We are a consumer brand for radio-controlled drones, planes and cars, and our pilots want steadier pictures from their small FPV cameras. We want a two-axis (roll and pitch) camera gimbal, made for us under contract and sold without the camera.

1. Volume: 6,000 a year.
2. Camera: 19 mm wide and high, with a body up to 18 mm deep and a 14 mm lens reaching up to 24 mm ahead of its back; up to 20 g, with its mass centre 8.5 mm ahead of its back. Four M1.4 screws enter its back on a 15.7 mm square, with heads up to 2.6 mm.
3. Video lead: twenty micro-coaxial cores with a 9 x 3 x 1 mm plug at each end. It must run inside the gimbal, and a user must be able to change it without soldering.
4. Travel: ±60° in roll and ±120° in pitch, at up to 1500°/s.
5. Steadiness: within ±0.01° in flight, with propeller vibration kept from the camera.
6. Mounting: four M1.6 screws on the vehicle, 34.8 mm apart fore and aft and 42.4 mm across, on level ledges 2 mm thick. Between and under these, and for 15 mm fore and aft of the screws, the vehicle leaves 12 mm free below their top faces.
7. Size at rest, without leads: at most 60 mm long, 52 mm wide and 32 mm high. The moving frame may swing no further than 25 mm from the roll axis.
8. Mass: 34 g with its mount, without camera.
9. Supply: 7 to 26 V from the vehicle, at most 9.5 W.
10. Connections, to suit our JST SH harnesses of 1.0 mm pitch: 8 ways for supply, serial control and four servo signals; 2 ways for analogue video; 3 ways for later upgrades.
11. Handling: a finger's push of 20 N anywhere on the moving frame must do no damage, nor may 0.36 N m in roll or 0.26 N m in pitch against the end of travel.
12. Surroundings: outdoors in dry weather, with dust.

## Design

**What the camera asks of the motors**

The camera's back sits 6.45 mm behind the pitch axis, so its mass centre lies 2 mm ahead of it. That needs 0.02 kg x 9.81 x 2 mm = 0.4 mN m. The wall behind the camera pulls the other way.

Speed matters more. Camera and cradle have an inertia of about 2 x 10⁻⁶ kg m². A torque of 3 mN m gives 1500 rad/s², and so reaches 1500°/s (26 rad/s) in about 17 ms. About the roll axis the yoke raises the inertia to some 6 x 10⁻⁶ kg m², which takes about 50 ms. I set 3 mN m rated and 5 peak for both axes.

**Direct drive**

A small geared motor would be lighter for its torque. But 0.02 mm of backlash at 8 mm radius is 0.14°, fourteen times the allowed error. Both axes therefore have a motor on the axis itself, with preloaded bearings.

One motor serves both joints: a 15 mm stator with twelve slots, inside fourteen magnets, with an air gap of 0.2 mm. At 6 V and 12 ohm it draws 0.5 A at stall. At 11 mN m/A that gives 5.5 mN m. At full speed the back-EMF is only about 0.3 V, so nearly all the torque remains.

**Roll outside, pitch inside**

With pitch as the outer axis, the roll motor would hang behind the camera. Its rear corner would swing at about 19.5 mm, against 14.9 mm for a plain back wall. The gimbal would grow to about 59 of the allowed 60 mm, and some 4 g of motor and bearings 12 mm off the axis would add about 0.47 mN m of unbalance.

So a fixed box at the rear holds the electronics and the roll motor. A yoke turns on it and carries the cradle.

**A cradle held on both sides**

A one-sided cradle would hang on two bearings a few millimetres apart. Held at both ends, its bearings stand 31.6 mm apart and share a push on it.

The cradle's pivots reach from x = −18.2 to 17.0 mm, but the gap between the yoke's drums is only 30.25 mm. The idler arm is therefore a separate piece that goes on last, along the pitch axis. Its milled pocket fits two ears of the yoke with 0.01 mm a side. A 20 N inward push at the drum's front rim acts 23.1 mm from the screw holes in the ears. Ears 2.4 mm thick would see up to 462 N mm / 2.7 mm³ = 171 MPa, over the 150 MPa or so at which AZ91D yields. So they are 3 mm thick, for 171 x (2.4 / 3)² = 109 MPa; this takes 0.6 mm from each wing of the hub cover. This joint is to be tested.

The idler drum is cast solid as a counterweight to the pitch motor. In magnesium the idler arm is 1.1 g lighter than in A380, at about 16 mm from the roll axis. That is 0.17 mN m, of which the lighter motor drum gives back about half. The roll axis balances to about 0.2 mN m, against 3 mN m rated.

**Leads through the axes**

A slip ring for twenty coaxial cores, motor and sensor would not fit here. Travel is limited, so the leads twist instead.

The plug passes end-on and measures 3.16 mm across its 3 x 1 mm section. The roll shaft and the idler pivot have a 3.8 mm bore, 3.64 mm inside their sleeves. That sets the bearing at 5 x 9 x 3 mm: a 4 mm journal with the same 0.6 mm wall would leave 2.8 mm. Once in place, the leads fill about a third of the roll shaft's bore.

**The roll bearings**

The two bearings' centres are 6 mm apart. A 20 N push level with the pitch axis puts 20 x 28.4 / 6 = 95 N on the front one, rated at 168 N static. At the front rim it is 128 N, and against a stop at most 152 N. The cradle, tipped to its own stop, reaches 13.7 mm ahead of the axis: there it is 20 x 42.1 / 6 = 140 N, and at most 157 N with roll against its stop too. This is the joint's weak spot. With 4.5 mm between centres the gimbal would be 1.5 mm shorter, but the tipped cradle would put 180 N on the front bearing, and up to 192 N with roll against its stop. The box's floor has a step of 1.5 mm, which holds the rear bearing and carries the thermal pad, only 4 mm high.

The shaft is a hollow bolt of 7075. Its nut clamps the hub, both inner rings and their spacer, so the clamping force does not pass the balls. A wave washer between the outer rings gives 3.5 N of preload.

**Stops**

The controller ends travel at ±60° and ±120°. Hard stops lie 5° beyond.

- Roll: a tab on the rotor's sleeve meets ribs in the box, 8.5 mm out. 0.36 N m gives 42 N, or 67 MPa on the 0.63 mm² of contact.
- Pitch: a lug on the idler arm runs in a pocket of the cradle's cheek. 0.26 N m gives 40 N, or under 20 MPa on the plastic.

**Castings, mouldings and sheet**

At 6,000 a year, box, yoke and idler arm are die-cast. They are of magnesium AZ91D, a third lighter than aluminium A380, with a conversion coat under the paint. Casting forms the pockets, tubes and ears; seats, fits, threads and one passage for a lead are machined. Most walls are 1.1 mm with 2° draft.

Cradle and idler cheek are PA6-GF30, moulded over their turned pivots. The rotor's seat in the cradle is milled true to the pivot, because it sets the air gap. Lid and covers are PC-ABS.

**Mount**

The base is a U of 2 mm aluminium sheet under the box, open in the middle and at the front. At full roll a drum dips 10.0 mm below the vehicle's mounting faces, and 10.1 mm at the stop. A closed plate would be struck.

Four silicone dampers join the base to steel tabs on the vehicle. The box stands on a foot with two M2 screws only 2.1 mm ahead of its rear edge. A 20 N lift on the tipped cradle, 13.7 mm ahead of the pitch axis, pulls each with about 200 N, or 98 MPa.

**Electronics**

One board in the box carries controller, converter and both motor drivers. The lid's fingers hold it on ledges. A soft pad leads its heat to the casting: 3.14 mm / (6 W/m K x 20 mm²) is 26 K per watt.

The inertial sensor sits in the cradle's back wall, so it measures the camera's own motion. Hall sensors behind each stator read the rotor's angle.

**Assembly and service**

1. Bond the front roll bearing, the motor-side pitch bearing, Hall boards, stators, rotors and roll shaft into their housings; lay a wave washer and the sliding bearing in the idler arm.
2. Fit the inertial board and the cheek to the cradle, push the cradle into the motor drum, slide on the idler arm and screw it down.
3. Push the yoke's shaft into the box; add spacers, washer, rear bearing and nut.
4. Thread the leads, then fit hub cover, board and lid.
5. Bond the side covers with soft glue; add base, dampers and tabs.

To change the video lead, the user takes off the covers and lid, tilts out the main board, peels away the lead's silicone anchor and loosens the idler arm.

**Check against the brief**

- Volume: met; every process suits 6,000 a year.
- Camera: met; the seat is 19.4 mm wide, and 2.7 mm counterbores take the screw heads.
- Video lead: met; it runs inside and comes out whole. Its life under twist is to be tested.
- Travel: met, with stops at ±65° and ±125°, where the camera still clears the hub cover by about 1 mm. Speed: to be tested, with leads fitted.
- Steadiness and vibration: to be tested.
- Mounting: met; 10.1 mm of the 12 mm is used, and the base reaches 8.1 mm behind the rear screws.
- Size: met; 54.7 x 46.2 x 28.8 mm, with a swing of 22.2 mm.
- Mass: missed; the pieces come to an estimated 34.5 g against 34 g. With castings in A380 it would be about 5 g more. The solid drum is the next place to save. How much of it can go before the roll axis is too far out of balance has to be worked out; the model still has it whole.
- Supply: to be tested. Both motors stalled take 6 W, and the rest about 1 W, before converter loss. At 7 V this is already the socket contact's full 1 A, and the loss takes it over. So the controller must limit the motors' current at low voltage, and switch off at a stall.
- Connections: met, with 8, 2 and 3 ways.
- Handling: to be tested. By the sums above, a push puts at most 157 N on the front roll bearing, rated at 168 N, and 109 MPa on the ears, which yield at about 150 MPa. If one damper takes all 20 N, its slit walls see 5.9 MPa. Silicones break at some 5 to 10 MPa, and the slit's corners are sharp, so before release these walls must grow or a tear-resistant grade be chosen.
- Dust: to be tested. The bearings are shielded, but the motor gaps are open.

Without power both axes go limp, since there is no brake.

design.py (build123d, millimetres) builds the pieces and their assembly, and ends with product, the parts list, where each made piece names the folder of its shop programs. Its other words: bodies: what moves as one, the first standing still; joins: how the copies of a body hold; joints: a tree, each at 0 in the pose drawn; stops: copies that meet at the end of a range; cables: drawn only; order: each copy with the way it comes from, and how far; show: about six seconds of the product at work; stands: false if it is held, hung or bolted down; mounted: what a wall, door or bench holds; in_place: wound, tied or threaded where it sits; yearly: how many are made in a year; spec: the ratings, loads, sizes and flows of such a product; turn: leaves its place by turning; drives: what moves each axis; tools: tool points with their payload. Part 1 of 2:

FILE: design.py
"""Two-axis FPV camera gimbal: a direct-drive roll joint carries a direct-drive pitch joint.

The body pieces are built about the point where the axes cross: x along the pitch axis
toward the idler, y rearward along the roll axis, z up.
"""
from functools import cache
from math import acos, cos, radians, sin, sqrt, tan

from build123d import *


ROLL_RANGE, PITCH_RANGE = 60, 120
OVERTRAVEL = 5  # from the controller's range to the hard stop
DRAFT = 2  # degrees, on cast and moulded walls
WALL, NYLON_WALL = 1.1, 1
LEAD_IN = 0.3
GLUE = 0.03  # bond line, a side
SEAM = 0.1  # round covers and plates

ALONG_X = Plane((0, 0, 0), x_dir=(0, -1, 0), z_dir=(1, 0, 0))
ALONG_Y = Plane((0, 0, 0), x_dir=(1, 0, 0), z_dir=(0, 1, 0))

# Base
BASE_Z, BASE_T = 0.3, 2
AXIS_H = 16.3  # axes over the base's top face
AXIS_Z = BASE_Z + BASE_T + AXIS_H
RAIL_IN, RAIL_OUT = 16.6, 20.2
PAD_R = 3.5
BAR_FRONT, BAR_REAR = 24, 29.8
BAR_IN_X, BAR_OUT_X = 6.5, 11.5  # where the angled corners meet the rear bar
CORNER_IN_Y, CORNER_OUT_Y = 16, 23.4  # and where they meet the rails
DAMPER_X, DAMPER_FRONT, DAMPER_REAR = 16.2, -13.1, 21.7
DAMPERS = [(side * DAMPER_X, y) for side in (1, -1) for y in (DAMPER_FRONT, DAMPER_REAR)]
DAMPER_HOLE, DAMPER_SEAT_D, DAMPER_SEAT_H = 3.2, 5, 0.7

# Damper, heights from the base's top face
FLANGE_D = 4.7
LOBE_D, LOBE_H, WAIST_D = 4.6, 1.9, 3.1
DAMPER_BORE = 1.5
BLOCK_X, BLOCK_Y, BLOCK_TOP = 2.4, 3.5, 5.5
TAIL_X, TAIL_ROOT, TAIL_NECK, TAIL_TOP = 1.7, 3, 1.8, 10
CAP_X, CAP_H = 2.5, 0.7
EYE_ROOT, EYE_TIP, EYE_H = 1.1, 0.6, 2.9

# Tab, lengths from the damper's axis
TAB_Z, TAB_T = 4.25, 0.7
TAB_W, TAB_END, TAB_HOLE_X, TAB_HOLE = 4.8, 6.9, 5, 1.7
TAB_NECK = 2
TAB_HEAD_W, TAB_TIP_W, TAB_TIP = 3.4, 1.8, 2.4

# Screws: countersunk, with small heads and a six-lobe recess
M16, M2 = 1.6, 2
PITCH = {M16: 0.35, M2: 0.4}
HEAD_D = {M16: 2.7, M2: 3.7}  # to the cone's sharp edge
CLEAR_D = {M16: 1.7, M2: 2.2}
HEAD_LAND = 0.1
ARM_HEAD_D, ARM_HEAD_LAND = 3.5, 0.25  # the arm screws have the full DIN 965 head

# Motor, shared by both joints; heights along its axis from the rotor toward the stator's floor
STATOR_OD, STATOR_ID, STACK, SLOTS = 15, 10.4, 2.5, 12
STATOR_Z, END_TURNS, TURNS, MOTOR_OHMS = -3.5, 0.6, 62, 12
CORE_T, TOOTH_W, SHOE_T, STATOR_KEY_H = 0.65, 1.1, 0.3, 0.25
ROTOR_OD, SLEEVE_ID, MAGNET_ID, POLES, POLE_GAP = 17.6, 16.4, 15.4, 14, 1.2
ROTOR_Z, ROTOR_L, ROTOR_KEY_L = -3.9, 3.2, 0.6
CUP_FLOOR, CUP_R = -4.8, 8.1
TUBE_ROOT_D = 11
HALL_OD, HALL_ID, HALL_Z, BOARD_T = 17.5, 11.4, 1, 0.8
FLOOR_Z = HALL_Z + BOARD_T
ROOM_R = 9  # room round the Hall board, at the floor
LEAD_SLOT_W, LEAD_SLOT_R, LEAD_SLOT_END = 7.6, 5.9, 8.5
TAIL_R, LEAD_R, LEAD_PITCH = 6.5, 7.75, 1  # where the stator's tails and the lead meet the Hall board
ROLL_MOTOR_Y, PITCH_MOTOR_X = 25, 16.1
ROLL_MOTOR = Plane((0, ROLL_MOTOR_Y, 0), x_dir=(0, 0, 1), z_dir=(0, 1, 0))
PITCH_MOTOR = Plane((-PITCH_MOTOR_X, 0, 0), x_dir=(0, 1, 0), z_dir=(-1, 0, 0))

# Bearings: two MR95ZZ on each axis (static rating 168 N), preloaded by a wave washer
BEARING_D, BEARING_OD, BEARING_B = 5, 9, 3
RING_T, BALL_D = 0.55, 1.2
SLIP, SEAT_PLAY, LIP_D = 0.01, 0.02, 7.6
WAVE_OD, WAVE_ID, WAVE_T, WAVE_H, WAVE_FREE = 8.8, 7, 0.1, 0.35, 0.65
SHAFT_BORE, LINER_T = 3.8, 0.08  # in its sleeve the bore passes the video plug end-on, with the lead folded beside it
BORE_FLARE, BORE_CHAMFER, TIP_TAPER = 0.6, 0.2, 0.1

ROLL_BEARING_Z = (-4.1, 1.9)
SPACER_L = ROLL_BEARING_Z[1] - ROLL_BEARING_Z[0] - BEARING_B
SPACER_OD, INNER_SPACER_OD, INNER_SPACER_BORE = 8.9, 6.1, 5.05
LIP_T = 0.4
ROLL_TUBE_Z = ROLL_BEARING_Z[0] - LIP_T
SHAFT_FLANGE_Z, SHAFT_FLANGE_D, SHAFT_FLANGE_T, NOSE_R = -6.4, 7.4, 0.5, 3.2
NUT_Z, NUT_L, NUT_AF, NUT_PITCH, SHAFT_THREAD = ROLL_BEARING_Z[1] + BEARING_B, 1.2, 6.5, 0.35, 1.9
SHAFT_END = NUT_Z + NUT_L

# Pitch pivots: cradle and cheek are moulded over their knurled, grooved heads
PITCH_BEARING_Z, MOTOR_PIVOT_Z, BOSS_TOP, BOSS_R = -1.2, -5.5, -1.6, 4.1  # heights as for the motor
SHOULDER_D, IDLER_HEAD_D, KEY_GROOVE_W, KEY_GROOVE_DEPTH = 6, 7.5, 1, 0.4
PIVOT_X, IDLER_X = 11.2, 13.7  # where the idler's pivot and its bearing begin
PIVOT_TIP = 0.3  # beyond the bearing

# Hard stops, each for a finger's 20 N at the link's end
STOP_TAB_L, STOP_TAB_ANGLE = 1.3, 20  # on the rotor's sleeve; in the roll joint it meets two ribs in the box's ring
RIB_R, RIB_ANGLE, RIB_Z = 8, 10, -0.45
RIB_AT = 180 - ROLL_RANGE - OVERTRAVEL - (STOP_TAB_ANGLE + RIB_ANGLE) / 2
PITCH_LUG_R, PITCH_LUG_H, PITCH_LUG_ANGLE = (5.6, 7.5), 2.2, 20  # on the idler drum; its flanks meet the radial ends of the cheek's pocket
POCKET_DRAFT = 6

# Controller box and lid
BOX_W, BOX_H, BOX_Z, BOX_CORNER = 31.2, 19.8, 0.3, 1.7
RING_Y, RING_R = 24.45, 9.95
BOX_FRONT, BOX_SEAM, BOX_REAR = 27.2, 34.7, 38.1
BOX_DRAFT = 1.6  # on the box's long walls
BOX_FLOOR = BOX_FRONT + 1.1 * WALL
BOX_STEP = BOX_FLOOR + 1.5  # the floor's height round the rear roll bearing and under the thermal pad
FLANK_X, FLANK_Y = 10.8, 29.5
LID_BEVEL, LID_BEVEL_DEPTH = 1.1, 0.85
CHIN_TOP_W, CHIN_W, CHIN_Z, CHIN_REAR = 14.6, 12.6, -11.8, 36.5
TONGUE_W, TONGUE_T = 6, 1
VIDEO_SLOT_W, VIDEO_SLOT_Z = 3, -9.6
FOOT_W, FOOT_REAR, FOOT_SCREW_X = 12.4, 28.7, 3.6
FOOT_SCREW_Y = 26.6
LID_SCREW_X, LID_SCREW_Z, POST_R = 12.95, 7.05, 1.5
LID_SCREWS = [(sx * LID_SCREW_X, BOX_Z + sz * LID_SCREW_Z) for sx in (1, -1) for sz in (1, -1)]
LID_SCREW_L, BASE_SCREW_L, HUB_SCREW_L, SIDE_SCREW_L = 6, 5, 4, 3
LID_THREAD, FOOT_THREAD, LID_POST_R = 3.2, 3.7, 2
MAIN_W, MAIN_H, MAIN_Y = 28.6, 17.2, 33.85  # main board and its rear face
LEDGE_X, LEDGE_W, LEDGE_H = 10, 2, 0.9
FINGER_T = 0.6  # the lid's fingers bear on the board's bare rim, clear of its parts
PAD_SIZE, PAD_AT = (5, 4, 4), (-3.9, -5.9)  # thermal pad
LEDGES = [(sx * LEDGE_X, BOX_Z + sz * (BOX_H / 2 - WALL - LEDGE_H / 2)) for sx in (1, -1) for sz in (1, -1)]

# Sockets: JST SH, 1.0 pitch, outside; JST SUR, 0.8 pitch, inside
SH_PITCH, SH_ENDS, SH_T, SH_DEPTH = 1, 2, 2.9, 4.25
CONTROL_WAYS, VIDEO_WAYS, UPGRADE_WAYS, MOTOR_WAYS, IMU_WAYS = 8, 2, 3, 8, 4
CONTROL_AT, VIDEO_AT, UPGRADE_X = (-12.65, BOX_Z), (2.85, 6.9), 14.95
SUR_PITCH, SUR_ENDS, SUR_T, SUR_DEPTH = 0.8, 2.2, 1.75, 2.7
PLUG_T, PLUG_L, PLUG_IN, PLUG_GRIP = 1.15, 3, 1.8, 0.02
ROLL_SOCKET_AT, PITCH_SOCKET_AT, IMU_SOCKET_AT = (6.6, 3.9), (-8.6, BOX_Z), (6.6, -4.95)
COAX_PLUG = (3, 9, 1)
WINDOW_PLAY = 0.2

# Leads
MOTOR_LEAD_D, SENSOR_LEAD_D = 1.2, 0.7
VIDEO_LEAD_D = 1.05  # each of two taped bundles of ten AWG 44 micro-coaxial cores, 0.26 across
LEAD_BEND = 3.05  # radius, in diameters
VIDEO_LEAD_X, VIDEO_LEAD_Y, VIDEO_LEAD_Z = 0.55, 32.1, -10.15  # the bundles side by side, down the box and out under the lid
OUTER_PLUG_AT = (-26, 52)

# Yoke
DRUM_R, RIM_R, SIDE_X = 10.1, 9.75, 19.9
IDLER_DRUM_X, MOTOR_DRUM_X, ARM_IN_X = 13.9, 16.35, 16.35
ARM_H = 6.45  # half the arms' height, carried forward to the pitch axis
ARM_BLEND, HUB_BLEND, UNDER_ARM = 4, 2.5, 94
ELBOW_IN_Y, ELBOW_OUT_Y = 13.7, 15.75
ARM_SEAM_Y = 15.2  # the idler arm comes off here, so that the cradle goes in
HUB_FRONT, ARM_REAR, HUB_REAR, HUB_R = 16.8, 22, 24.15, 9.95  # the gap to the box's ring is 0.3, to outlast the tolerances
FRONT_KINK_X, REAR_KINK_X = 12, 10.9
FRONT_BEVEL, REAR_BEVEL, SIDE_BEVEL = 0.7, 0.6, 0.2
HUB_ROOM_R, HUB_ROOM_Y, CHANNEL_H = 8.2, 19.1, 6.6
HUB_SCREW_Z = 5.5
SEAT_PAD_R = 4.4  # under the roll shaft's flange
EAR_X, EAR_FRONT, EAR_Z = (14.8, 17.8), 11.3, (1.5, 4.6)  # ears for the idler arm
EAR_ROOT_Z, EAR_STOCK, EAR_NOSE_R = 4.85, 0.15, 1.3  # as cast
EAR_FIT_Y, EAR_PLAY, EAR_CORNER, EAR_RUN_OUT = 13.7, 0.01, 1.1, 0.8  # their flanks are milled this far back, to fit the arm's pocket
ARM_WEB_Z = 1.2  # the arm's inner wall runs on between the ears
ARM_SCREW_Y, ARM_SCREW_Z, ARM_DRAW = 13, 3, 0.04  # the countersinks lie off the threads, and draw the arm against the ears' noses
ARM_LEAD_X, CHANNEL_DEPTH = 18.3, 1.7  # where the leads lie in the arms and behind the hub cover
PASSAGE_D, PASSAGE_ANGLE, PASSAGE_AT, PASSAGE_L = 1.8, 42, (-17.95, 14.3), 2.6
PASSAGE_SLEEVE_L = 1.5

# Covers
COVER_T = 1
COVER_R, COVER_REAR, COVER_RIM = 9.05, 15.05, 0.75
CROWN_H, CROWN_BEVEL = 0.7, 0.8
CROWN_REAR, CROWN_NECK, CROWN_TAIL = 13.05, 5.1, 3.1
HUB_COVER_R, HUB_CROWN_R, HUB_CROWN_Y = 9.1, 8.2, 15.7
WING_H, WING_X = 8.5, 14.55

# Cradle
SEAT_X, SEAT_Y = 9.7, 6.45  # takes a 19 mm FPV camera
BACK_X, BACK_H, BACK_KINK, BACK_REAR = 12.5, 19.4, 10.05, 13.5
BACK_DRAFT, CORE_DRAFT = 0.6, 0.7
MOTOR_CHEEK_X, IDLER_CHEEK_X = 16.05, 13.5  # the gaps to the drums are 0.3 and 0.4, to outlast the tolerances
CHEEK_FACE_R, CHEEK_SWEEP_Y, CHEEK_SWEEP_R = 8.4, 1.4, 3
CAMERA_PITCH, CAMERA_HOLE = 15.7, 1.5  # four M1.4 screws of the camera's back
CAMERA_BORE, CAMERA_BORE_Y = 2.7, 7.4  # takes heads up to DIN 84's 2.6
PLATE_T, PLATE_RIM = 1.2, 0.8
CHEEK_SCREW_Y, CHEEK_SCREW_Z, CHEEK_SCREW_L = 8.05, 3, 6
PILOT_D, PILOT_L, PILOT_BOSS_D = 1.3, 4.6, 3.2  # for the thread-forming screws
PEG_D, PEG_L, PEG_PLAY, PEG_Y, PEG_Z = 1.4, 1.3, 0.04, 8.5, 7.3  # two pegs locate the cheek on the cradle
GROOVE_W, GROOVE_DEPTH, GROOVE_END_X, CHEEK_HOLE_D = 2.8, 1.5, 4, 5  # the leads' way
IDLER_LIP_T, IDLER_ROOM_R = 0.7, 8.7
IDLER_LIP_X = IDLER_X + BEARING_B + WAVE_H
POCKET_H = 11.6  # the back wall's pocket stays clear of the camera screws' bores
IMU_W, IMU_LEAD_X, IMU_PLAY = 10, 4, 0.05
IMU_LEDGE_W, IMU_LEDGE_H, IMU_STOP_W, IMU_GRIP = 0.9, 0.5, 1.2, 0.9
IMU_X = BACK_X - PLATE_T - SEAM - IMU_W / 2


def across_x(x):
    """The sketch plane at x: its x is the product's y, its y the product's z."""
    return Plane.YZ.offset(x)


def across_y(y):
    """The sketch plane at y, facing forward: its x is the product's x, its y the product's z."""
    return Plane.XZ.offset(-y)


def lean(height, angle=DRAFT):
    return height * tan(radians(angle))


def arm_half(y):
    """Half the height of the yoke's arms at y."""
    return ARM_H - lean(y)


def both_sides(points):
    """An outline from its right half."""
    return [*points, *[(-x, y) for x, y in reversed(points)]]


def both_ways(points):
    """An outline from its upper half."""
    return [*points, *[(x, -y) for x, y in reversed(points)]]


def near(shapes, *points):
    """The vertex or edge nearest each point."""
    return [shapes.sort_by_distance(point)[0] for point in points]


def turned(profile, plane=Plane.XY):
    """A body of revolution about the plane's normal, from (radius, height) or (radius, height, fillet) corners."""
    with BuildPart(mode=Mode.PRIVATE) as body:
        with BuildSketch(Plane.XZ) as section:
            Polygon(*[corner[:2] for corner in profile], align=None)
            for corner in profile:
                if len(corner) > 2:
                    fillet(near(section.vertices(), corner[:2]), corner[2])
        revolve(axis=Axis.Z)
    return plane.location * body.part


def sector(inner, outer, middle, angle):
    """A piece of a ring, as a sketch."""
    with BuildSketch(mode=Mode.PRIVATE) as piece:
        with BuildLine():
            a = CenterArc((0, 0), inner, middle - angle / 2, angle)
            b = CenterArc((0, 0), outer, middle - angle / 2, angle)
            Line(a @ 0, b @ 0)
            Line(a @ 1, b @ 1)
        make_face()
    return piece.sketch


def countersink(d, plane, depth, head_d=None):
    """The seat and clearance hole of a screw whose head lies flush in the plane."""
    head, hole = (head_d or HEAD_D[d]) / 2, CLEAR_D[d] / 2
    return turned([(0, 0), (head, 0), (hole, hole - head), (hole, -depth), (0, -depth)], plane)


def tapped(d, plane, depth):
    """A thread of that depth under the plane, with the tap drill's run-out and point."""
    core, drilled = (d - PITCH[d]) / 2, depth + 1.6 * PITCH[d]
    return turned([(0, 0), (d / 2, 0), (d / 2, -depth), (core, -depth), (core, -drilled), (0, -drilled - 0.36 * core)], plane)


# ---------------------------------------------------------------- features of both motor joints

def stator_room(mouth, ribs_to):
    """The room for Hall board and stator, open at that height. Two ribs clock the board between them."""
    with BuildPart(mode=Mode.PRIVATE) as room:
        add(turned([(0, mouth), (ROOM_R + lean(FLOOR_Z - mouth), mouth), (ROOM_R, FLOOR_Z), (0, FLOOR_Z)]))
        with BuildSketch(Plane.XY.offset(FLOOR_Z)):
            for side in (1, -1):
                add(sector(RIB_R, ROOM_R + 1, side * RIB_AT, RIB_ANGLE))
        extrude(amount=ribs_to - FLOOR_Z, mode=Mode.SUBTRACT)
    return room.part


def key_corners(radius):
    """The ridge that clocks the stator, under its first tooth: two tangents from a circle to a crest."""
    crest = radius + STATOR_KEY_H
    half = acos(radius / crest)
    return (radius * cos(half), -radius * sin(half)), (crest, 0), (radius * cos(half), radius * sin(half))


def keyed_circle(radius):
    corners = key_corners(radius)
    with BuildSketch(mode=Mode.PRIVATE) as outline:
        with BuildLine():
            Polyline(*corners)
            ThreePointArc(corners[2], (-radius, 0), corners[0])
        make_face()
    return outline.sketch


def bearing_tube(end):
    """The tube that carries the stator outside and the bearings inside."""
    root, shoulder = TUBE_ROOT_D / 2, STATOR_Z + STACK
    with BuildPart(mode=Mode.PRIVATE) as tube:
        add(turned([(0, shoulder), (root, shoulder), (root + lean(FLOOR_Z - shoulder), FLOOR_Z), (0, FLOOR_Z)]))
        extrude(Pos(0, 0, end) * keyed_circle(STATOR_ID / 2 - GLUE), shoulder - end, dir=(0, 0, 1))
    return tube.part


def bearing_bore(mouth, lip, end, plane):
    """A bearing seat along the plane's normal: from its mouth to a lip, and on through the lip to the end."""
    seat, lead_in = (BEARING_OD + SEAT_PLAY) / 2, BORE_CHAMFER if lip > mouth else -BORE_CHAMFER
    return turned([(0, mouth), (seat + BORE_CHAMFER, mouth), (seat, mouth + lead_in), (seat, lip), (LIP_D / 2, lip), (LIP_D / 2, end), (0, end)], plane)


def lead_slot(top, reach):
    """The window behind the Hall board through which the motor's lead leaves."""
    with BuildPart(mode=Mode.PRIVATE) as slot:
        with BuildSketch(Plane.XY.offset(FLOOR_Z)):
            with Locations(((LEAD_SLOT_R + reach) / 2, 0)):
                RectangleRounded(reach - LEAD_SLOT_R, LEAD_SLOT_W, 0.8)
        extrude(amount=top - FLOOR_Z)
    return slot.part


def key_notch(top):
    """The room for the rotor sleeve's key, up to that height."""
    bottom = ROTOR_Z - ROTOR_KEY_L - SEAM
    return extrude(Pos(0, 0, bottom) * sector(CUP_R - 1, ROTOR_OD / 2 + GLUE, 180, STOP_TAB_ANGLE + 1), top - bottom, dir=(0, 0, 1), mode=Mode.PRIVATE)


def rotor_cup(mouth, boss_r, boss_top):
    """The room for the rotor, round a boss, with a notch in its shoulder for the sleeve's key."""
    seat = ROTOR_OD / 2 + GLUE
    with BuildPart(mode=Mode.PRIVATE) as cup:
        add(turned([(0, boss_top), (boss_r, boss_top), (boss_r + lean(boss_top - CUP_FLOOR), CUP_FLOOR), (CUP_R - 0.5, CUP_FLOOR), (CUP_R, ROTOR_Z),
                    (seat, ROTOR_Z), (seat, mouth - LEAD_IN), (seat + LEAD_IN, mouth), (0, mouth)]))
        add(key_notch(ROTOR_Z))
    return cup.part


def pivot_head(d, start, end):
    """The outline of a pivot's head, with the groove that keys it in the plastic."""
    low, high = (start + end - KEY_GROOVE_W) / 2, (start + end + KEY_GROOVE_W) / 2
    return [(d / 2, start), (d / 2, low), (d / 2 - KEY_GROOVE_DEPTH, low), (d / 2 - KEY_GROOVE_DEPTH, high), (d / 2, high), (d / 2, end)]


def head_room(d, start, end, plane):
    return turned([(0, start), *pivot_head(d, start, end), (0, end)], plane)


# ---------------------------------------------------------------- pitch stop

def pitch_lug():
    """Stands on the idler drum, before the axis, with the draft of the pocket's ends that it meets."""
    with BuildPart(mode=Mode.PRIVATE) as lug:
        with BuildSketch(across_x(IDLER_CHEEK_X)) as section:
            add(sector(*PITCH_LUG_R, 180, PITCH_LUG_ANGLE))
            fillet(section.vertices(), 0.3)
        extrude(amount=IDLER_DRUM_X - IDLER_CHEEK_X - PITCH_LUG_H, taper=POCKET_DRAFT)
        extrude(lug.faces().sort_by(Axis.X)[-1], IDLER_DRUM_X - IDLER_CHEEK_X, taper=-POCKET_DRAFT)
    return lug.part


# ---------------------------------------------------------------- base, dampers, tabs

def base_outline():
    with BuildSketch(mode=Mode.PRIVATE) as outline:
        nose = DAMPER_FRONT + PAD_R
        Polygon(*both_sides([(BAR_OUT_X, BAR_REAR), (RAIL_OUT, CORNER_OUT_Y), (RAIL_OUT, nose), (RAIL_IN, nose), (RAIL_IN, CORNER_IN_Y), (BAR_IN_X, BAR_FRONT)])[::-1], align=None)
        with BuildLine(mode=Mode.PRIVATE) as pad:
            inner = CenterArc((DAMPER_X, DAMPER_FRONT), PAD_R, 90, 180)
            outer = CenterArc((DAMPER_X, DAMPER_FRONT + RAIL_OUT - DAMPER_X - PAD_R), RAIL_OUT - DAMPER_X, 270, 90)
            Polyline(outer @ 1, (RAIL_OUT, nose), inner @ 0)
        right = make_face(pad.edges())
        mirror(right, Plane.YZ)
        for side in (1, -1):
            fillet(near(outline.vertices(), (side * RAIL_OUT, CORNER_OUT_Y), (side * BAR_OUT_X, BAR_REAR)), 4)
            fillet(near(outline.vertices(), (side * RAIL_IN, CORNER_IN_Y), (side * BAR_IN_X, BAR_FRONT)), 1.5)
            fillet(near(outline.vertices(), (side * RAIL_IN, nose)), 0.35)
    return outline.sketch


def make_base():
    with BuildPart() as base:
        extrude(base_outline(), BASE_T, dir=(0, 0, 1))
        with BuildSketch():
            with Locations(*DAMPERS):
                Circle(DAMPER_HOLE / 2)
        extrude(amount=BASE_T, mode=Mode.SUBTRACT)
        with BuildSketch():
            with Locations(*DAMPERS):
                Circle(DAMPER_SEAT_D / 2)
        extrude(amount=DAMPER_SEAT_H, mode=Mode.SUBTRACT)
        for side in (1, -1):
            add(countersink(M2, Plane((side * FOOT_SCREW_X, FOOT_SCREW_Y, 0), z_dir=(0, 0, -1)), BASE_T), mode=Mode.SUBTRACT)
    return base.part


def make_damper():
    bottom, seat, top = -BASE_T - BASE_Z, DAMPER_SEAT_H - BASE_T, 2 * LOBE_H
    waist, neck, lobe = WAIST_D / 2, DAMPER_HOLE / 2, LOBE_D / 2
    with BuildPart() as damper:
        with BuildSketch(Plane.XZ):
            with BuildLine():
                Polyline((neck + 0.1, 0), (neck, 0), (neck, seat), (FLANGE_D / 2, seat), (FLANGE_D / 2, bottom + 0.3), (FLANGE_D / 2 - 0.3, bottom),
                         (DAMPER_BORE / 2, bottom), (DAMPER_BORE / 2 - 0.1, LOBE_H), (0, LOBE_H), (0, top), (waist, top))
                ThreePointArc((neck + 0.1, 0), (lobe, LOBE_H / 2), (waist, LOBE_H))
                ThreePointArc((waist, LOBE_H), (lobe, 1.5 * LOBE_H), (waist, top))
            make_face()
        revolve(axis=Axis.Z)
        with BuildSketch(Plane.XY.offset(top - 0.5)):
            RectangleRounded(BLOCK_X, BLOCK_Y, 0.5)
        extrude(amount=BLOCK_TOP - top + 0.5)
        with BuildSketch(Plane.XY.offset(BLOCK_TOP)):
            RectangleRounded(TAIL_X, TAIL_ROOT, 0.3)
        with BuildSketch(Plane.XY.offset(TAIL_TOP)):
            RectangleRounded(TAIL_X, TAIL_NECK, 0.3)
        loft()
        with BuildSketch(Plane.XY.offset(TAIL_TOP)):
            RectangleRounded(CAP_X, TAIL_NECK + 0.1, 0.4)
        extrude(amount=CAP_H)
        fillet(damper.edges().group_by(Axis.Z)[-1], 0.2)
        with BuildSketch(Plane.YZ):
            tip = BLOCK_TOP + EYE_H - EYE_TIP / 2
            with BuildLine():
                Polyline((-EYE_TIP / 2, tip), (-EYE_ROOT / 2, BLOCK_TOP), (EYE_ROOT / 2, BLOCK_TOP), (EYE_TIP / 2, tip))
                ThreePointArc((EYE_TIP / 2, tip), (0, BLOCK_TOP + EYE_H), (-EYE_TIP / 2, tip))
            make_face()
            with Locations((0, TAB_Z + TAB_T / 2)):
                Rectangle(TAB_NECK, TAB_T)  # slit for the tab's neck
        extrude(amount=BLOCK_X, both=True, mode=Mode.SUBTRACT)
    return damper.part


def tab_outline():
    notch = BLOCK_X / 2
    return both_ways([(TAB_END, TAB_W / 2), (notch, TAB_W / 2), (notch, TAB_NECK / 2), (-notch, TAB_NECK / 2), (-notch, TAB_HEAD_W / 2),
                      (-notch - 0.4, TAB_HEAD_W / 2), (-TAB_TIP, TAB_TIP_W / 2)])


def make_tab():
    with BuildPart() as tab:
        with BuildSketch() as outline:
            Polygon(*tab_outline(), align=None)
            fillet(outline.vertices().group_by(Axis.X)[-1], 0.35)
            with Locations((TAB_HOLE_X, 0)):
                Circle(TAB_HOLE / 2, mode=Mode.SUBTRACT)
        extrude(amount=TAB_T)
    return tab.part


# ---------------------------------------------------------------- controller box and lid

def box_section(inset=0.0):
    """The outline at the seam, or one inset from it."""
    with BuildSketch(mode=Mode.PRIVATE) as section:
        with Locations((0, BOX_Z)):
            Rectangle(BOX_W - 2 * inset, BOX_H - 2 * inset)
        chamfer(section.vertices(), BOX_CORNER - 0.6 * inset)
        fillet(section.vertices(), 0.6)
    return section.sketch


def chin_section(inset=0.0):
    with BuildSketch(mode=Mode.PRIVATE) as section:
        top = BOX_Z - BOX_H / 2 + 0.4
        Polygon(*both_sides([(CHIN_W / 2 - inset, CHIN_Z + inset), (CHIN_TOP_W / 2 - inset, top), (CHIN_TOP_W / 2 - inset, top + 0.3 + inset)]), align=None)
        fillet(section.vertices().group_by(Axis.Y)[0], 0.4)
    return section.sketch


def box_body(inset=0.0):
    """The box between its front face and the seam, or the room inside it."""
    front, slope = BOX_FRONT + 1.1 * inset, (FLANK_Y - BOX_FRONT) / (BOX_W / 2 - FLANK_X)
    with BuildPart(mode=Mode.PRIVATE) as body:
        extrude(across_y(BOX_SEAM) * box_section(inset), BOX_SEAM - BOX_FRONT + 1, dir=(0, -1, 0), taper=BOX_DRAFT)
        with BuildSketch() as plan:
            kink = FLANK_X - 0.1 * inset
            Polygon(*both_sides([(kink, front), (kink + 8, front + 8 * slope), (kink + 8, BOX_REAR)]), align=None)
            fillet(plan.vertices().group_by(Axis.Y)[0], 2)
        extrude(amount=BOX_H, both=True, mode=Mode.INTERSECT)
        fillet([e for e in body.edges() if e.bounding_box().max.Y < FLANK_Y + 1.5 and on_rim(e, body.part)], 0.4)
    return body.part


def on_rim(edge, body):
    """Whether the edge lies between a face that looks forward and one that doesn't."""
    return sorted(face.normal_at().Y < -0.5 for face in body.faces() if edge in face.edges()) == [False, True]


def box_room():
    """All that the core forms in the box: the main room and the chin's."""
    with BuildPart(mode=Mode.PRIVATE) as room:
        add(box_body(WALL))
        extrude(across_y(BOX_SEAM) * chin_section(WALL), BOX_SEAM - FOOT_REAR - 0.6, dir=(0, -1, 0), taper=BOX_DRAFT)
    return room.part


def corner_posts(radius, centre=(0, BOX_Z)):
    """The posts round the lid's screws, each run out into its corner"""
    with BuildSketch(mode=Mode.PRIVATE) as posts:
        with Locations(centre):
            with GridLocations(2 * (LID_SCREW_X + 1), 2 * (LID_SCREW_Z + 1), 2, 2):
                RectangleRounded(2 * (radius + 1), 2 * (radius + 1), radius)
    return posts.sketch


def foot_plan():
    return both_sides([(FOOT_W / 2 - lean(FOOT_REAR - RING_Y), RING_Y), (FOOT_W / 2, FOOT_REAR)])


def upgrade_window():
    with BuildPart(mode=Mode.PRIVATE) as window:
        with Locations((BOX_W / 2, MAIN_Y - WINDOW_PLAY, BOX_Z)):
            Box(4, SH_T + 2 * WINDOW_PLAY, UPGRADE_WAYS * SH_PITCH + SH_ENDS + 2 * WINDOW_PLAY, align=(Align.CENTER, Align.MIN, Align.CENTER))
    return window.part


@cache
def make_box():
    with BuildPart() as box:
        add(box_body())
        extrude(across_y(BOX_SEAM) * chin_section(), BOX_SEAM - BOX_FRONT - 0.3, dir=(0, -1, 0), taper=BOX_DRAFT)
        # roll ring, with a cove at its root
        with BuildPart():
            add(turned([(0, RING_Y), (RING_R - 0.1, RING_Y), (RING_R - 0.02, BOX_FRONT - 0.35), (RING_R + 0.45, BOX_FRONT + 0.1), (RING_R + 0.45, BOX_FRONT + 0.8), (0, BOX_FRONT + 0.8)],
                       ALONG_Y))
            with Locations((0, 0, RING_R + 0.02)):
                Box(BOX_W, 2 * BOX_REAR, 2, align=(Align.CENTER, Align.CENTER, Align.MIN), mode=Mode.SUBTRACT)
        # foot
        with BuildSketch(Plane.XY.offset(-AXIS_H)):
            Polygon(*foot_plan(), align=None)
        extrude(amount=AXIS_H - RING_R / 2)
        # behind the foot, the chin's underside has its draft toward the seam
        with BuildSketch(across_y(FOOT_REAR)):
            with Locations((0, CHIN_Z + WALL / 2)):
                Rectangle(FOOT_W, WALL + 2 * lean(BOX_SEAM - FOOT_REAR))
        extrude(amount=FOOT_REAR - BOX_SEAM, taper=DRAFT)
        add(box_room(), mode=Mode.SUBTRACT)
        # screw posts, and ledges for the board
        with BuildPart():
            extrude(across_y(BOX_SEAM) * corner_posts(POST_R), BOX_SEAM - BOX_FRONT, dir=(0, -1, 0), taper=-1)
            with BuildSketch(across_y(MAIN_Y - BOARD_T)):
                with Locations(*[(x * 1.1, z + (0.5 if z > 0 else -0.5)) for x, z in LEDGES]):
                    Rectangle(2 * LEDGE_W, LEDGE_H + 1)
            extrude(amount=MAIN_Y - BOX_FRONT)
            add(box_body(WALL / 2), mode=Mode.INTERSECT)
        # tongue under the video slot
        with Locations((0, BOX_SEAM - 0.5, CHIN_Z + 0.05)):
            Box(TONGUE_W, CHIN_REAR - BOX_SEAM + 0.5, TONGUE_T, align=(Align.CENTER, Align.MIN, Align.MIN))
        add(upgrade_window(), mode=Mode.SUBTRACT)
        # roll motor's stator side
        inside, step = BOX_FLOOR - ROLL_MOTOR_Y, BOX_STEP - ROLL_MOTOR_Y
        add(ROLL_MOTOR.location * stator_room(RING_Y - ROLL_MOTOR_Y, RIB_Z), mode=Mode.SUBTRACT)
        add(ROLL_MOTOR.location * bearing_tube(ROLL_TUBE_Z))
        # the floor's step: a collar round the rear bearing, and a plinth for the thermal pad that runs out into the wall
        add(turned([(0, inside - 0.3), (TUBE_ROOT_D / 2 + lean(step - inside + 0.3), inside - 0.3), (TUBE_ROOT_D / 2, step), (0, step)], ROLL_MOTOR))
        with BuildSketch(across_y(BOX_STEP)):
            with Locations((PAD_AT[0], PAD_AT[1] + PAD_SIZE[2] / 2)):
                Rectangle(PAD_SIZE[0], PAD_SIZE[2] + 0.6, align=(Align.CENTER, Align.MAX))
        extrude(amount=step - inside + 0.3, taper=-DRAFT)
        add(bearing_bore(step, ROLL_BEARING_Z[0], ROLL_TUBE_Z, ROLL_MOTOR), mode=Mode.SUBTRACT)
        add(ROLL_MOTOR.location * lead_slot(inside + 0.5, LEAD_SLOT_END), mode=Mode.SUBTRACT)
        for x, z in LID_SCREWS:
            add(tapped(M16, Plane((x, BOX_SEAM, z), z_dir=(0, 1, 0)), LID_THREAD), mode=Mode.SUBTRACT)
        for side in (1, -1):
            add(tapped(M2, Plane((side * FOOT_SCREW_X, FOOT_SCREW_Y, -AXIS_H), z_dir=(0, 0, -1)), FOOT_THREAD), mode=Mode.SUBTRACT)
    return box.part


def lid_body(inset=0.0):
    """The lid from the seam to its rear face, or the room inside it."""
    rear, bevel = BOX_REAR - inset, 1 - 0.6 * inset
    with BuildPart(mode=Mode.PRIVATE) as body:
        extrude(across_y(BOX_SEAM) * box_section(inset), rear - BOX_SEAM - bevel * LID_BEVEL_DEPTH, dir=(0, 1, 0), taper=DRAFT)
        with BuildSketch(across_y(rear)):
            add(box_section(inset + lean(rear - BOX_SEAM) + bevel * LID_BEVEL))
        loft([body.faces().sort_by(Axis.Y)[-1], *body.pending_faces], ruled=True)
        extrude(across_y(BOX_SEAM) * chin_section(inset), CHIN_REAR - inset - BOX_SEAM, dir=(0, 1, 0), taper=DRAFT)
    return body.part


def lid_openings():
    """Windows of the two upright sockets and the screws' seats."""
    with BuildPart(mode=Mode.PRIVATE) as openings:
        with BuildSketch(across_y(MAIN_Y)):
            with Locations(CONTROL_AT):
                Rectangle(SH_T + 2 * WINDOW_PLAY, CONTROL_WAYS * SH_PITCH + SH_ENDS + 2 * WINDOW_PLAY)
            with Locations(VIDEO_AT):
                Rectangle(VIDEO_WAYS * SH_PITCH + SH_ENDS + 2 * WINDOW_PLAY, SH_T + 2 * WINDOW_PLAY)
        extrude(amount=-SH_DEPTH - 1)
        for x, z in LID_SCREWS:
            add(countersink(M16, Plane((x, BOX_REAR, z), z_dir=(0, 1, 0)), BOX_REAR - BOX_SEAM))
    return openings.part


@cache
def make_lid():
    with BuildPart() as lid:
        add(lid_body())
        add(lid_body(WALL), mode=Mode.SUBTRACT)
        with BuildPart():
            extrude(across_y(BOX_SEAM) * corner_posts(LID_POST_R), BOX_REAR - BOX_SEAM, dir=(0, 1, 0), taper=-1)
            add(lid_body(WALL / 2), mode=Mode.INTERSECT)
        # fingers that pilot the lid in the box and keep the board on its ledges
        inner, rib = BOX_H / 2 - WALL - SEAM - FINGER_T, FINGER_T + SEAM + WALL / 3
        with BuildSketch(across_y(MAIN_Y)):
            with Locations((0, BOX_Z)):
                with GridLocations(2 * LEDGE_X, 2 * inner + FINGER_T, 2, 2):
                    Rectangle(LEDGE_W, FINGER_T)
        extrude(amount=MAIN_Y - BOX_SEAM)
        with BuildSketch(across_y(BOX_SEAM)):
            with Locations((0, BOX_Z)):
                with GridLocations(2 * LEDGE_X, 2 * inner + rib, 2, 2):
                    Rectangle(LEDGE_W, rib)
        extrude(amount=BOX_SEAM - BOX_REAR + WALL - 0.2)
        add(lid_openings(), mode=Mode.SUBTRACT)
        add(upgrade_window(), mode=Mode.SUBTRACT)
        with BuildSketch(across_y(BOX_SEAM)):
            with Locations((0, CHIN_Z + TONGUE_T + 2 * SEAM)):
                Rectangle(TONGUE_W + 2 * SEAM, 2, align=(Align.CENTER, Align.MAX))
            with Locations((0, VIDEO_SLOT_Z)):
                Rectangle(VIDEO_SLOT_W, 2, align=(Align.CENTER, Align.MAX))
        extrude(amount=BOX_SEAM - BOX_REAR, mode=Mode.SUBTRACT)
    return lid.part


# ---------------------------------------------------------------- yoke, idler arm and their covers

def keyhole(radius, rim, rear, blend, corner=0.0):
    """A drum's circle with its arm, the arm's edges set in by rim."""
    with BuildSketch(mode=Mode.PRIVATE) as outline:
        Circle(radius)
        Polygon(*both_ways([(rear, arm_half(rear) - rim), (0, ARM_H - rim)]), align=None)
        fillet([v for v in outline.vertices() if 1 < v.X < radius and abs(v.Y) > 1], blend)
        if corner:
            fillet(outline.vertices().group_by(Axis.X)[-1], corner)
    return outline.sketch


def cover_outline(play=0.0):
    return keyhole(COVER_R + play, COVER_RIM - play, COVER_REAR + play, ARM_BLEND + COVER_RIM - play, 1 + play)


def side_arm(side, drum_x, rear, draft):
    """One drum with the straight part of its arm."""
    inner = DRUM_R - (DRUM_R - RIM_R) * (ARM_IN_X - drum_x) / (SIDE_X - drum_x)
    ends = ((ARM_IN_X, inner, -lean(SIDE_X - ARM_IN_X, draft)), (SIDE_X - SIDE_BEVEL, RIM_R, 0), (SIDE_X, RIM_R - SIDE_BEVEL, SIDE_BEVEL))
    with BuildPart(mode=Mode.PRIVATE) as arm:
        loft([across_x(side * x) * keyhole(r, rim, rear, ARM_BLEND).face() for x, r, rim in ends], ruled=True)
        if drum_x < ARM_IN_X:
            add(turned([(0, drum_x), (DRUM_R, drum_x), (inner, ARM_IN_X), (0, ARM_IN_X)], ALONG_X))
            # under the arm the drum has no taper, so that it leaves the die
            extrude(across_x(drum_x) * sector(RIM_R, DRUM_R, 0, UNDER_ARM), ARM_IN_X - drum_x, dir=(1, 0, 0))
    return arm.part


def cover_recess(side):
    return extrude(across_x(side * SIDE_X) * cover_outline(SEAM), COVER_T, dir=(-side, 0, 0), mode=Mode.PRIVATE)


def elbow_line(depth, x):
    """The y of the arms' angled front face at x, or of a face that much behind it."""
    slope = (HUB_FRONT - ELBOW_IN_Y) / (ARM_IN_X - FRONT_KINK_X)
    return HUB_FRONT - slope * (x - FRONT_KINK_X) + depth * sqrt(1 + slope ** 2)


def front_line(depth, end):
    """The right half of the yoke's front face in plan, or of a face that much behind it."""
    slope = (HUB_FRONT - ELBOW_IN_Y) / (ARM_IN_X - FRONT_KINK_X)
    return [(FRONT_KINK_X + depth * (sqrt(1 + slope ** 2) - 1) / slope, HUB_FRONT + depth), (end, elbow_line(depth, end))]


def front_prism(depth, end, height):
    """All that lies before that face, between the elbows."""
    with BuildPart(mode=Mode.PRIVATE) as prism:
        with BuildSketch():
            Polygon(*both_sides([*front_line(depth, end), (end, DRUM_R)])[::-1], align=None)
        extrude(amount=height / 2, both=True)
    return prism.part


def hub_radius(y):
    return HUB_R + lean(HUB_REAR - y)


def yoke_section(y):
    """The hub and its arms, cut across at y."""
    with BuildSketch(mode=Mode.PRIVATE) as section:
        Circle(hub_radius(y))
        Rectangle(2 * (SIDE_X + 5), 2 * arm_half(y))
        fillet([v for v in section.vertices() if abs(v.X) < HUB_R and abs(v.Y) > 1], HUB_BLEND + lean(y - ELBOW_IN_Y))
    return across_y(y) * section.sketch


def front_bevel():
    """What the bevel takes off the yoke's front edges: over the hub, then along each arm."""
    edge, (kink, elbow) = HUB_FRONT + FRONT_BEVEL, front_line(0, ARM_IN_X)
    with BuildPart(mode=Mode.PRIVATE) as cutter:
        with Locations((0, edge + 0.1, 0)):
            Box(2 * ARM_IN_X, edge - ELBOW_IN_Y + 0.2, 2 * BOX_H, align=(Align.CENTER, Align.MAX, Align.CENTER))
        extrude(yoke_section(edge - 3).moved(Pos(0, 3.1, 0)), edge - ELBOW_IN_Y + 0.3, dir=(0, -1, 0), taper=45, mode=Mode.SUBTRACT)
        for side in (1, -1):
            along = Vector(side * (elbow[0] - kink[0]), elbow[1] - kink[1], 0).normalized()
            with BuildSketch(Plane((side * kink[0], kink[1], 0), x_dir=(-side * along.Y, side * along.X, 0), z_dir=along)):
                top = arm_half(edge) - FRONT_BEVEL
                Polygon(*both_ways([(5, top + 5), (-1, top - 1)]), align=None)
            extrude(amount=FRONT_KINK_X / 2 + 1, both=True, mode=Mode.SUBTRACT)
    return cutter.part


def arm_bevel(start, end, size, past):
    """What a bevel takes off the arms' upper and lower outer edges, from one point of the plan to past another, on the side where x is positive."""
    a, b = [Vector(x, y, arm_half(y)) for x, y in (start, end)]
    along = (b - a).normalized()
    with BuildPart(mode=Mode.PRIVATE) as cutter:
        with BuildSketch(Plane(a - along, x_dir=(along.Y, -along.X, 0), z_dir=-along)):
            Polygon((1, -size - 1), (1, 1), (-size - 1, 1), align=None)
        extrude(amount=-(b - a).length - 1 - past)
        mirror(about=Plane.XY)
    return cutter.part


def yoke_bridge():
    """The hub with both angled arms."""
    with BuildPart(mode=Mode.PRIVATE) as bridge:
        extrude(yoke_section(ELBOW_IN_Y), ARM_REAR - ELBOW_IN_Y, dir=(0, 1, 0), taper=DRAFT)
        with BuildSketch():
            Polygon(*both_sides([*front_line(0, ARM_IN_X), (SIDE_X, ELBOW_IN_Y), (SIDE_X, ELBOW_OUT_Y), (REAR_KINK_X, ARM_REAR)]), align=None)
        extrude(amount=BOX_H, both=True, mode=Mode.INTERSECT)
        add(turned([(0, ARM_REAR), (hub_radius(ARM_REAR), ARM_REAR), (HUB_R, HUB_REAR), (0, HUB_REAR)], ALONG_Y))
        add(front_bevel(), mode=Mode.SUBTRACT)
        with BuildPart(mode=Mode.SUBTRACT):
            add(arm_bevel((SIDE_X, ELBOW_OUT_Y), (REAR_KINK_X, ARM_REAR), REAR_BEVEL, 1.2))
            add(arm_bevel((SIDE_X, ELBOW_IN_Y), (SIDE_X, ELBOW_OUT_Y), SIDE_BEVEL, 0))
            mirror(about=Plane.YZ)
    return bridge.part


def hub_cover_section(play=0.0):
    """The hub cover's outline seen from the front: a disc with a wing on each side."""
    with BuildSketch(mode=Mode.PRIVATE) as section:
        Circle(HUB_COVER_R + play)
        Rectangle(2 * (WING_X + play), WING_H + 2 * play)
        fillet([v for v in section.vertices() if abs(v.X) < HUB_COVER_R and abs(v.Y) > 1], 1.5 - play)
        fillet([v for v in section.vertices() if abs(v.X) > WING_X - 1], 0.8 + play)
        # a tip closes the channel at the motor's elbow; there is none between the ears, so that the cover lifts out past them
        Rectangle(ARM_IN_X - 0.2 + play, 2 * (EAR_Z[0] - SEAM + play), align=(Align.MAX, Align.CENTER))
    return section.sketch


def yoke_front_room():
    """The hub cover's recess, and the room and channels for the leads behind it."""
    with BuildPart(mode=Mode.PRIVATE) as room:
        extrude(across_y(DRUM_R) * hub_cover_section(SEAM), ARM_REAR - DRUM_R, dir=(0, 1, 0))
        add(front_prism(COVER_T, SIDE_X, BOX_H), mode=Mode.INTERSECT)
        with BuildPart():
            with BuildSketch(across_y(ELBOW_IN_Y)):
                Circle(HUB_ROOM_R + 0.15)
                RectangleRounded(2 * WING_X, CHANNEL_H, 1.1)
                with Locations((-ARM_IN_X, 0)):
                    Rectangle(ARM_IN_X + SIDE_X, 2 * EAR_Z[0] + 0.3, align=(Align.MIN, Align.CENTER))
                with Locations((0, HUB_SCREW_Z + 2), (0, -HUB_SCREW_Z - 2)):
                    SlotOverall(7, 3, rotation=90, mode=Mode.SUBTRACT)
            extrude(amount=ELBOW_IN_Y - HUB_ROOM_Y, taper=DRAFT)
            add(front_prism(HUB_ROOM_Y - HUB_FRONT, SIDE_X - 1.3, BOX_H), mode=Mode.INTERSECT)
        pad = ROLL_MOTOR_Y + SHAFT_FLANGE_Z
        add(turned([(0, pad), (SEAT_PAD_R, pad), (SEAT_PAD_R + 0.7, HUB_ROOM_Y), (0, HUB_ROOM_Y)], ALONG_Y), mode=Mode.SUBTRACT)
    return room.part


def passage_plane():
    """The mouth of the drilled way from the motor arm's pocket to the hub's channel."""
    return Plane((*PASSAGE_AT, 0), x_dir=(0, 0, 1), z_dir=(-cos(radians(PASSAGE_ANGLE)), -sin(radians(PASSAGE_ANGLE)), 0))

def motor_arm_pocket():
    """What the outer slide forms on the motor's side: cover recess and the lead's pocket."""
    mouth, floor, slope = COVER_T - SIDE_X, -ARM_IN_X - WALL, tan(radians(90 - PASSAGE_ANGLE))
    ramp = [(x, PASSAGE_AT[1] - slope * (x - PASSAGE_AT[0])) for x in (floor, mouth + 0.45)]  # square to the drill
    with BuildPart(mode=Mode.PRIVATE) as pocket:
        with BuildSketch():
            Polygon((mouth, ROOM_R + 0.6), (floor - 1, ROOM_R + 0.6), (floor, ROOM_R + 1.6), *ramp, (mouth, ramp[-1][1]), align=None)
        extrude(amount=LEAD_SLOT_W / 2, both=True)
        add(PITCH_MOTOR.location * lead_slot(-mouth - PITCH_MOTOR_X, ROOM_R + 2))
        add(cover_recess(-1))
    return pocket.part


def ears(stock=0.0):
    """The two ears that carry the idler arm; as cast, their faces have stock."""
    root, nose = ARM_SEAM_Y + 1.2, EAR_FRONT - EAR_STOCK
    taper = lean(root - nose, 1)
    with BuildPart(mode=Mode.PRIVATE) as pair:
        with BuildSketch(across_x(EAR_X[0])) as outline:
            Polygon((root, EAR_Z[0]), (root, EAR_ROOT_Z), (nose, EAR_ROOT_Z - taper), (nose, EAR_Z[0] + taper), align=None)
            fillet(outline.vertices().group_by(Axis.X)[0], EAR_NOSE_R)
            mirror(about=Plane.XZ)
        extrude(amount=SIDE_X - EAR_X[0], dir=(1, 0, 0))
        with BuildSketch():
            Polygon((EAR_X[0], root), (EAR_X[0] + taper, nose), (EAR_X[1] + stock / 2, nose), (EAR_X[1] + stock, root), align=None)
        extrude(amount=BOX_H, both=True, mode=Mode.INTERSECT)
    return pair.part


def ear_trim():
    """What is milled off the ears' noses and outer flanks, in the set-up that cuts the pitch bearing's seat: these faces locate the idler arm."""
    rear = EAR_FIT_Y + EAR_RUN_OUT
    with BuildPart(mode=Mode.PRIVATE) as trim:
        with BuildSketch(across_x(ARM_IN_X - SEAM)) as outline:
            Polygon(*both_ways([(rear, EAR_ROOT_Z), (DRUM_R, EAR_ROOT_Z)]), align=None)
            Polygon(*both_ways([(rear, EAR_ROOT_Z - EAR_PLAY), (EAR_FIT_Y, EAR_Z[1]), (EAR_FRONT, EAR_Z[1])]), align=None, mode=Mode.SUBTRACT)
            fillet(near(outline.vertices(), (EAR_FRONT, EAR_Z[1]), (EAR_FRONT, -EAR_Z[1])), EAR_CORNER)
        extrude(amount=SIDE_X - ARM_IN_X, dir=(1, 0, 0))
    return trim.part


def elbow_cut(play=0.0):
    """The corner of the yoke that belongs to the idler arm."""
    with BuildPart(mode=Mode.PRIVATE) as corner:
        with BuildSketch() as plan:
            Polygon((ARM_IN_X - play, 0), (SIDE_X + 1, 0), (SIDE_X + 1, ARM_SEAM_Y + play / 2), (ARM_IN_X - play, ARM_SEAM_Y + play / 2), align=None)
            fillet(near(plan.vertices(), (ARM_IN_X, ARM_SEAM_Y)), 1 - 2 * play)
        extrude(amount=BOX_H, both=True)
    return corner.part


@cache
def make_yoke():
    with BuildPart() as yoke:
        add(yoke_bridge())
        add(elbow_cut(SEAM), mode=Mode.SUBTRACT)
        add(side_arm(-1, MOTOR_DRUM_X, ELBOW_IN_Y, 0))
        add(yoke_front_room(), mode=Mode.SUBTRACT)
        add(ears())
        add(ear_trim(), mode=Mode.SUBTRACT)
        # roll motor's rotor side
        add(ROLL_MOTOR.location * rotor_cup(HUB_REAR - ROLL_MOTOR_Y, NOSE_R, ROLL_BEARING_Z[0]), mode=Mode.SUBTRACT)
        seat = (BEARING_D - SLIP + SEAT_PLAY) / 2
        add(turned([(0, SHAFT_FLANGE_Z), (seat + BORE_CHAMFER, SHAFT_FLANGE_Z), (seat, SHAFT_FLANGE_Z + BORE_CHAMFER), (seat, ROLL_BEARING_Z[0]), (0, ROLL_BEARING_Z[0])], ROLL_MOTOR),
            mode=Mode.SUBTRACT)
        # pitch motor's stator side
        add(PITCH_MOTOR.location * stator_room(MOTOR_DRUM_X - PITCH_MOTOR_X, HALL_Z), mode=Mode.SUBTRACT)
        add(PITCH_MOTOR.location * bearing_tube(STATOR_Z))
        add(motor_arm_pocket(), mode=Mode.SUBTRACT)
        add(bearing_bore(STATOR_Z, PITCH_BEARING_Z + BEARING_B, SIDE_X - PITCH_MOTOR_X, PITCH_MOTOR), mode=Mode.SUBTRACT)
        add(turned([(0, 3), (PASSAGE_D / 2, 3), (PASSAGE_D / 2, -PASSAGE_L), (0, -PASSAGE_L - 0.3 * PASSAGE_D)], passage_plane()), mode=Mode.SUBTRACT)
        for up in (1, -1):
            with Locations(Plane((0, HUB_FRONT, up * HUB_SCREW_Z), z_dir=(0, -1, 0))):
                Hole(M16 / 2, ARM_REAR - HUB_FRONT)
            with Locations(Plane((EAR_X[1], ARM_SCREW_Y, up * ARM_SCREW_Z), z_dir=(1, 0, 0))):
                Hole(M16 / 2, EAR_X[1] - EAR_X[0])
    return yoke.part


def idler_arm_room():
    """What the outer die half forms in the idler arm: cover recess, and the flat room in which the leads twist.

    The drum under it is cast solid: it weighs against the pitch motor, and balances the roll axis to about 0.2 mN m"""
    mouth, floor = SIDE_X - COVER_T, IDLER_LIP_X + IDLER_LIP_T
    with BuildPart(mode=Mode.PRIVATE) as room:
        add(turned([(0, mouth), (IDLER_ROOM_R, mouth), (IDLER_ROOM_R - lean(mouth - floor, 4), floor), (0, floor)], ALONG_X))
        with Locations((mouth, IDLER_ROOM_R - 1, 0)):
            Box(mouth - ARM_IN_X - WALL, ARM_SEAM_Y, 2 * EAR_Z[0], align=(Align.MAX, Align.MIN, Align.CENTER))
        add(cover_recess(1))
        with Locations((mouth, COVER_REAR - 0.5, 0)):
            Box(COVER_T, 1, 2 * (arm_half(COVER_REAR) - COVER_RIM - 0.3), align=(Align.MIN, Align.MIN, Align.CENTER))
    return room.part


def ear_pocket_wall(stock=0.0):
    """One outer wall of the idler arm's pocket, from its open end to its nose."""
    fit, wide = EAR_Z[1] + EAR_PLAY - stock, EAR_ROOT_Z + SEAM - stock
    return [(ARM_SEAM_Y + 1.5, wide), (EAR_FIT_Y - 0.2 + EAR_RUN_OUT, wide), (EAR_FIT_Y - 0.2, fit), (EAR_FRONT + stock, fit)]


def ear_pocket(stock=0.0):
    """The pocket in the idler arm's inner face that fits the yoke's ears; it is milled with the bearing's seat, and as cast it has stock."""
    with BuildPart(mode=Mode.PRIVATE) as pocket:
        with BuildSketch(across_x(EAR_X[1] - stock)) as outline:
            Polygon(*both_ways(ear_pocket_wall(stock)), align=None)
            with Locations((ELBOW_IN_Y - 0.2, 0)):
                Rectangle(8, 2 * ARM_WEB_Z, align=(Align.MAX, Align.CENTER), mode=Mode.SUBTRACT)
            fillet(outline.vertices().group_by(Axis.X)[0], EAR_CORNER)
        extrude(amount=ARM_IN_X - EAR_X[1] - 0.5)
    return pocket.part


@cache
def make_idler_arm():
    with BuildPart() as arm:
        add(side_arm(1, IDLER_DRUM_X, ARM_SEAM_Y, 1))
        with BuildPart(mode=Mode.SUBTRACT):  # its inner rear corner is round
            with Locations((ARM_IN_X, ARM_SEAM_Y, 0)):
                Box(2, 2, BOX_H)
            add(elbow_cut(), mode=Mode.SUBTRACT)
        add(pitch_lug())
        add(idler_arm_room(), mode=Mode.SUBTRACT)
        add(ear_pocket(), mode=Mode.SUBTRACT)
        add(bearing_bore(IDLER_DRUM_X, IDLER_LIP_X, SIDE_X, ALONG_X), mode=Mode.SUBTRACT)
        for up in (1, -1):
            add(countersink(M16, Plane((SIDE_X - COVER_T, ARM_SCREW_Y - ARM_DRAW, up * ARM_SCREW_Z), z_dir=(1, 0, 0)), 2, ARM_HEAD_D), mode=Mode.SUBTRACT)
    return arm.part


def crown_outline(inset):
    """The foot of a side cover's raised middle, or an outline inset from it."""
    with BuildSketch(mode=Mode.PRIVATE) as outline:
        Circle(COVER_R - 0.1 - inset)
        Polygon(*both_ways([(CROWN_REAR - inset, CROWN_TAIL - 0.75 * inset), (6, CROWN_NECK + 0.4 - 1.05 * inset)]), align=None)
        fillet([v for v in outline.vertices() if 1 < v.X < COVER_R and abs(v.Y) > 1], 1.5 + inset)
        fillet(outline.vertices().group_by(Axis.X)[-1], 2.4 - inset)
    return outline.sketch


def make_side_cover():
    """Lies on z = 0; x runs rearward from the pitch axis."""
    with BuildPart() as cover:
        extrude(cover_outline(), COVER_T, dir=(0, 0, 1))
        loft([Pos(0, 0, COVER_T) * crown_outline(0), Pos(0, 0, COVER_T + CROWN_H) * crown_outline(CROWN_BEVEL)], ruled=True)
        loft([crown_outline(0.6), Pos(0, 0, COVER_T + CROWN_H - WALL) * crown_outline(0.6 + CROWN_BEVEL)], ruled=True, mode=Mode.SUBTRACT)
    return cover.part


def make_hub_cover():
    seat = HUB_FRONT + COVER_T
    with BuildPart() as cover:
        extrude(across_y(DRUM_R) * hub_cover_section(), ARM_REAR - DRUM_R, dir=(0, 1, 0))
        add(front_prism(COVER_T, SIDE_X, BOX_H), mode=Mode.INTERSECT)
        add(front_prism(0, SIDE_X, BOX_H), mode=Mode.SUBTRACT)
        add(turned([(0, HUB_CROWN_Y), (HUB_CROWN_R, HUB_CROWN_Y), (HUB_COVER_R - 0.05, HUB_FRONT), (0, HUB_FRONT)], ALONG_Y))
        with BuildPart(mode=Mode.SUBTRACT):
            add(turned([(0, HUB_CROWN_Y + COVER_T), (HUB_CROWN_R - 0.6, HUB_CROWN_Y + COVER_T), (HUB_ROOM_R, seat), (0, seat)], ALONG_Y))
            with BuildSketch(across_y(seat)):
                with Locations((0, HUB_SCREW_Z + 2), (0, -HUB_SCREW_Z - 2)):
                    SlotOverall(7.6, 3.6, rotation=90)
            extrude(amount=seat - HUB_CROWN_Y, mode=Mode.SUBTRACT)
        for up in (1, -1):
            add(countersink(M16, Plane((0, HUB_CROWN_Y, up * HUB_SCREW_Z), z_dir=(0, -1, 0)), seat - HUB_CROWN_Y), mode=Mode.SUBTRACT)
    return cover.part


# ---------------------------------------------------------------- cradle and idler cheek

def back_section(inset=0.0, front=SEAT_Y, corner=0.0):
    """The back wall's section at its motor end, or one inset from it; it begins at front."""
    top, kink, rear = BACK_H / 2 - inset, BACK_KINK - 0.41 * inset, BACK_REAR - inset
    with BuildSketch(mode=Mode.PRIVATE) as section:
        Polygon(*both_ways([(rear, top - rear + kink), (kink, top), (front, top)]), align=None)
        if corner:
            fillet(section.vertices(), corner)
    return section.sketch


def cheek_bevel(side):
    """What the bevel takes off a cheek's inner rim; it sweeps out into the back wall's edges."""
    depth = 2
    with BuildPart(mode=Mode.PRIVATE) as cutter:
        with Locations((side * SEAT_X, SEAT_Y - 0.01, 0)):
            Box(depth, 2 * BOX_H, 2 * BOX_H, align=(Align.MIN if side > 0 else Align.MAX, Align.MAX, Align.CENTER))
        faces = []
        for out in (0, depth):
            r, sweep = CHEEK_FACE_R + out, CHEEK_SWEEP_R - out
            with BuildSketch(mode=Mode.PRIVATE) as face:
                with BuildLine():
                    nose = CenterArc((0, 0), r, 90, 180)
                    arc = CenterArc((CHEEK_SWEEP_Y, r + sweep), sweep, 270, 45)
                    end = (SEAT_Y + 1, (arc @ 1).Y + SEAT_Y + 1 - (arc @ 1).X)
                    upper = [Line(nose @ 0, arc @ 0), arc, Line(arc @ 1, end)]
                    mirror(upper, Plane.XZ)
                    Line(end, (end[0], -end[1]))
                make_face()
            faces.append(across_x(side * (SEAT_X + out)) * face.sketch.face())
        loft(faces, ruled=True, mode=Mode.SUBTRACT)
    return cutter.part


def imu_plane():
    """The inertial board's back, on its two ledges; these have the core's draft."""
    back = BACK_REAR - NYLON_WALL - lean(2 * BACK_X, BACK_DRAFT) - IMU_LEDGE_H - lean(BACK_X - PLATE_T - IMU_X, CORE_DRAFT) - GLUE
    return Plane((IMU_X, back, 0), x_dir=(1, 0, 0), z_dir=(0, -1, 0)).rotated((0, 0, CORE_DRAFT))


def imu_stop():
    """A rib from the pocket's floor; the inertial board's far edge ends in its notch."""
    end, front, floor = -IMU_W / 2, BOARD_T + IMU_PLAY, -IMU_X - SEAT_X - NYLON_WALL - 0.2
    with BuildPart(mode=Mode.PRIVATE) as rib:
        with BuildSketch(Plane.XZ):
            Polygon((floor, -IMU_LEDGE_H - 0.2), (end, -IMU_LEDGE_H - 0.2), (end, front), (end + IMU_GRIP - LEAD_IN, front), (end + IMU_GRIP, front + LEAD_IN / 2),
                    (end + IMU_GRIP, front + 0.8), (floor, front + 0.8 + lean(end - floor, 3 * CORE_DRAFT)), align=None)
        extrude(amount=IMU_STOP_W, both=True)
        with BuildSketch():
            Polygon(*both_ways([(0, IMU_STOP_W / 2 - lean(-end, CORE_DRAFT)), (floor, IMU_STOP_W / 2 + lean(end - floor, CORE_DRAFT))]), align=None)
        extrude(amount=BACK_KINK, both=True, mode=Mode.INTERSECT)
    return imu_plane().location * rib.part
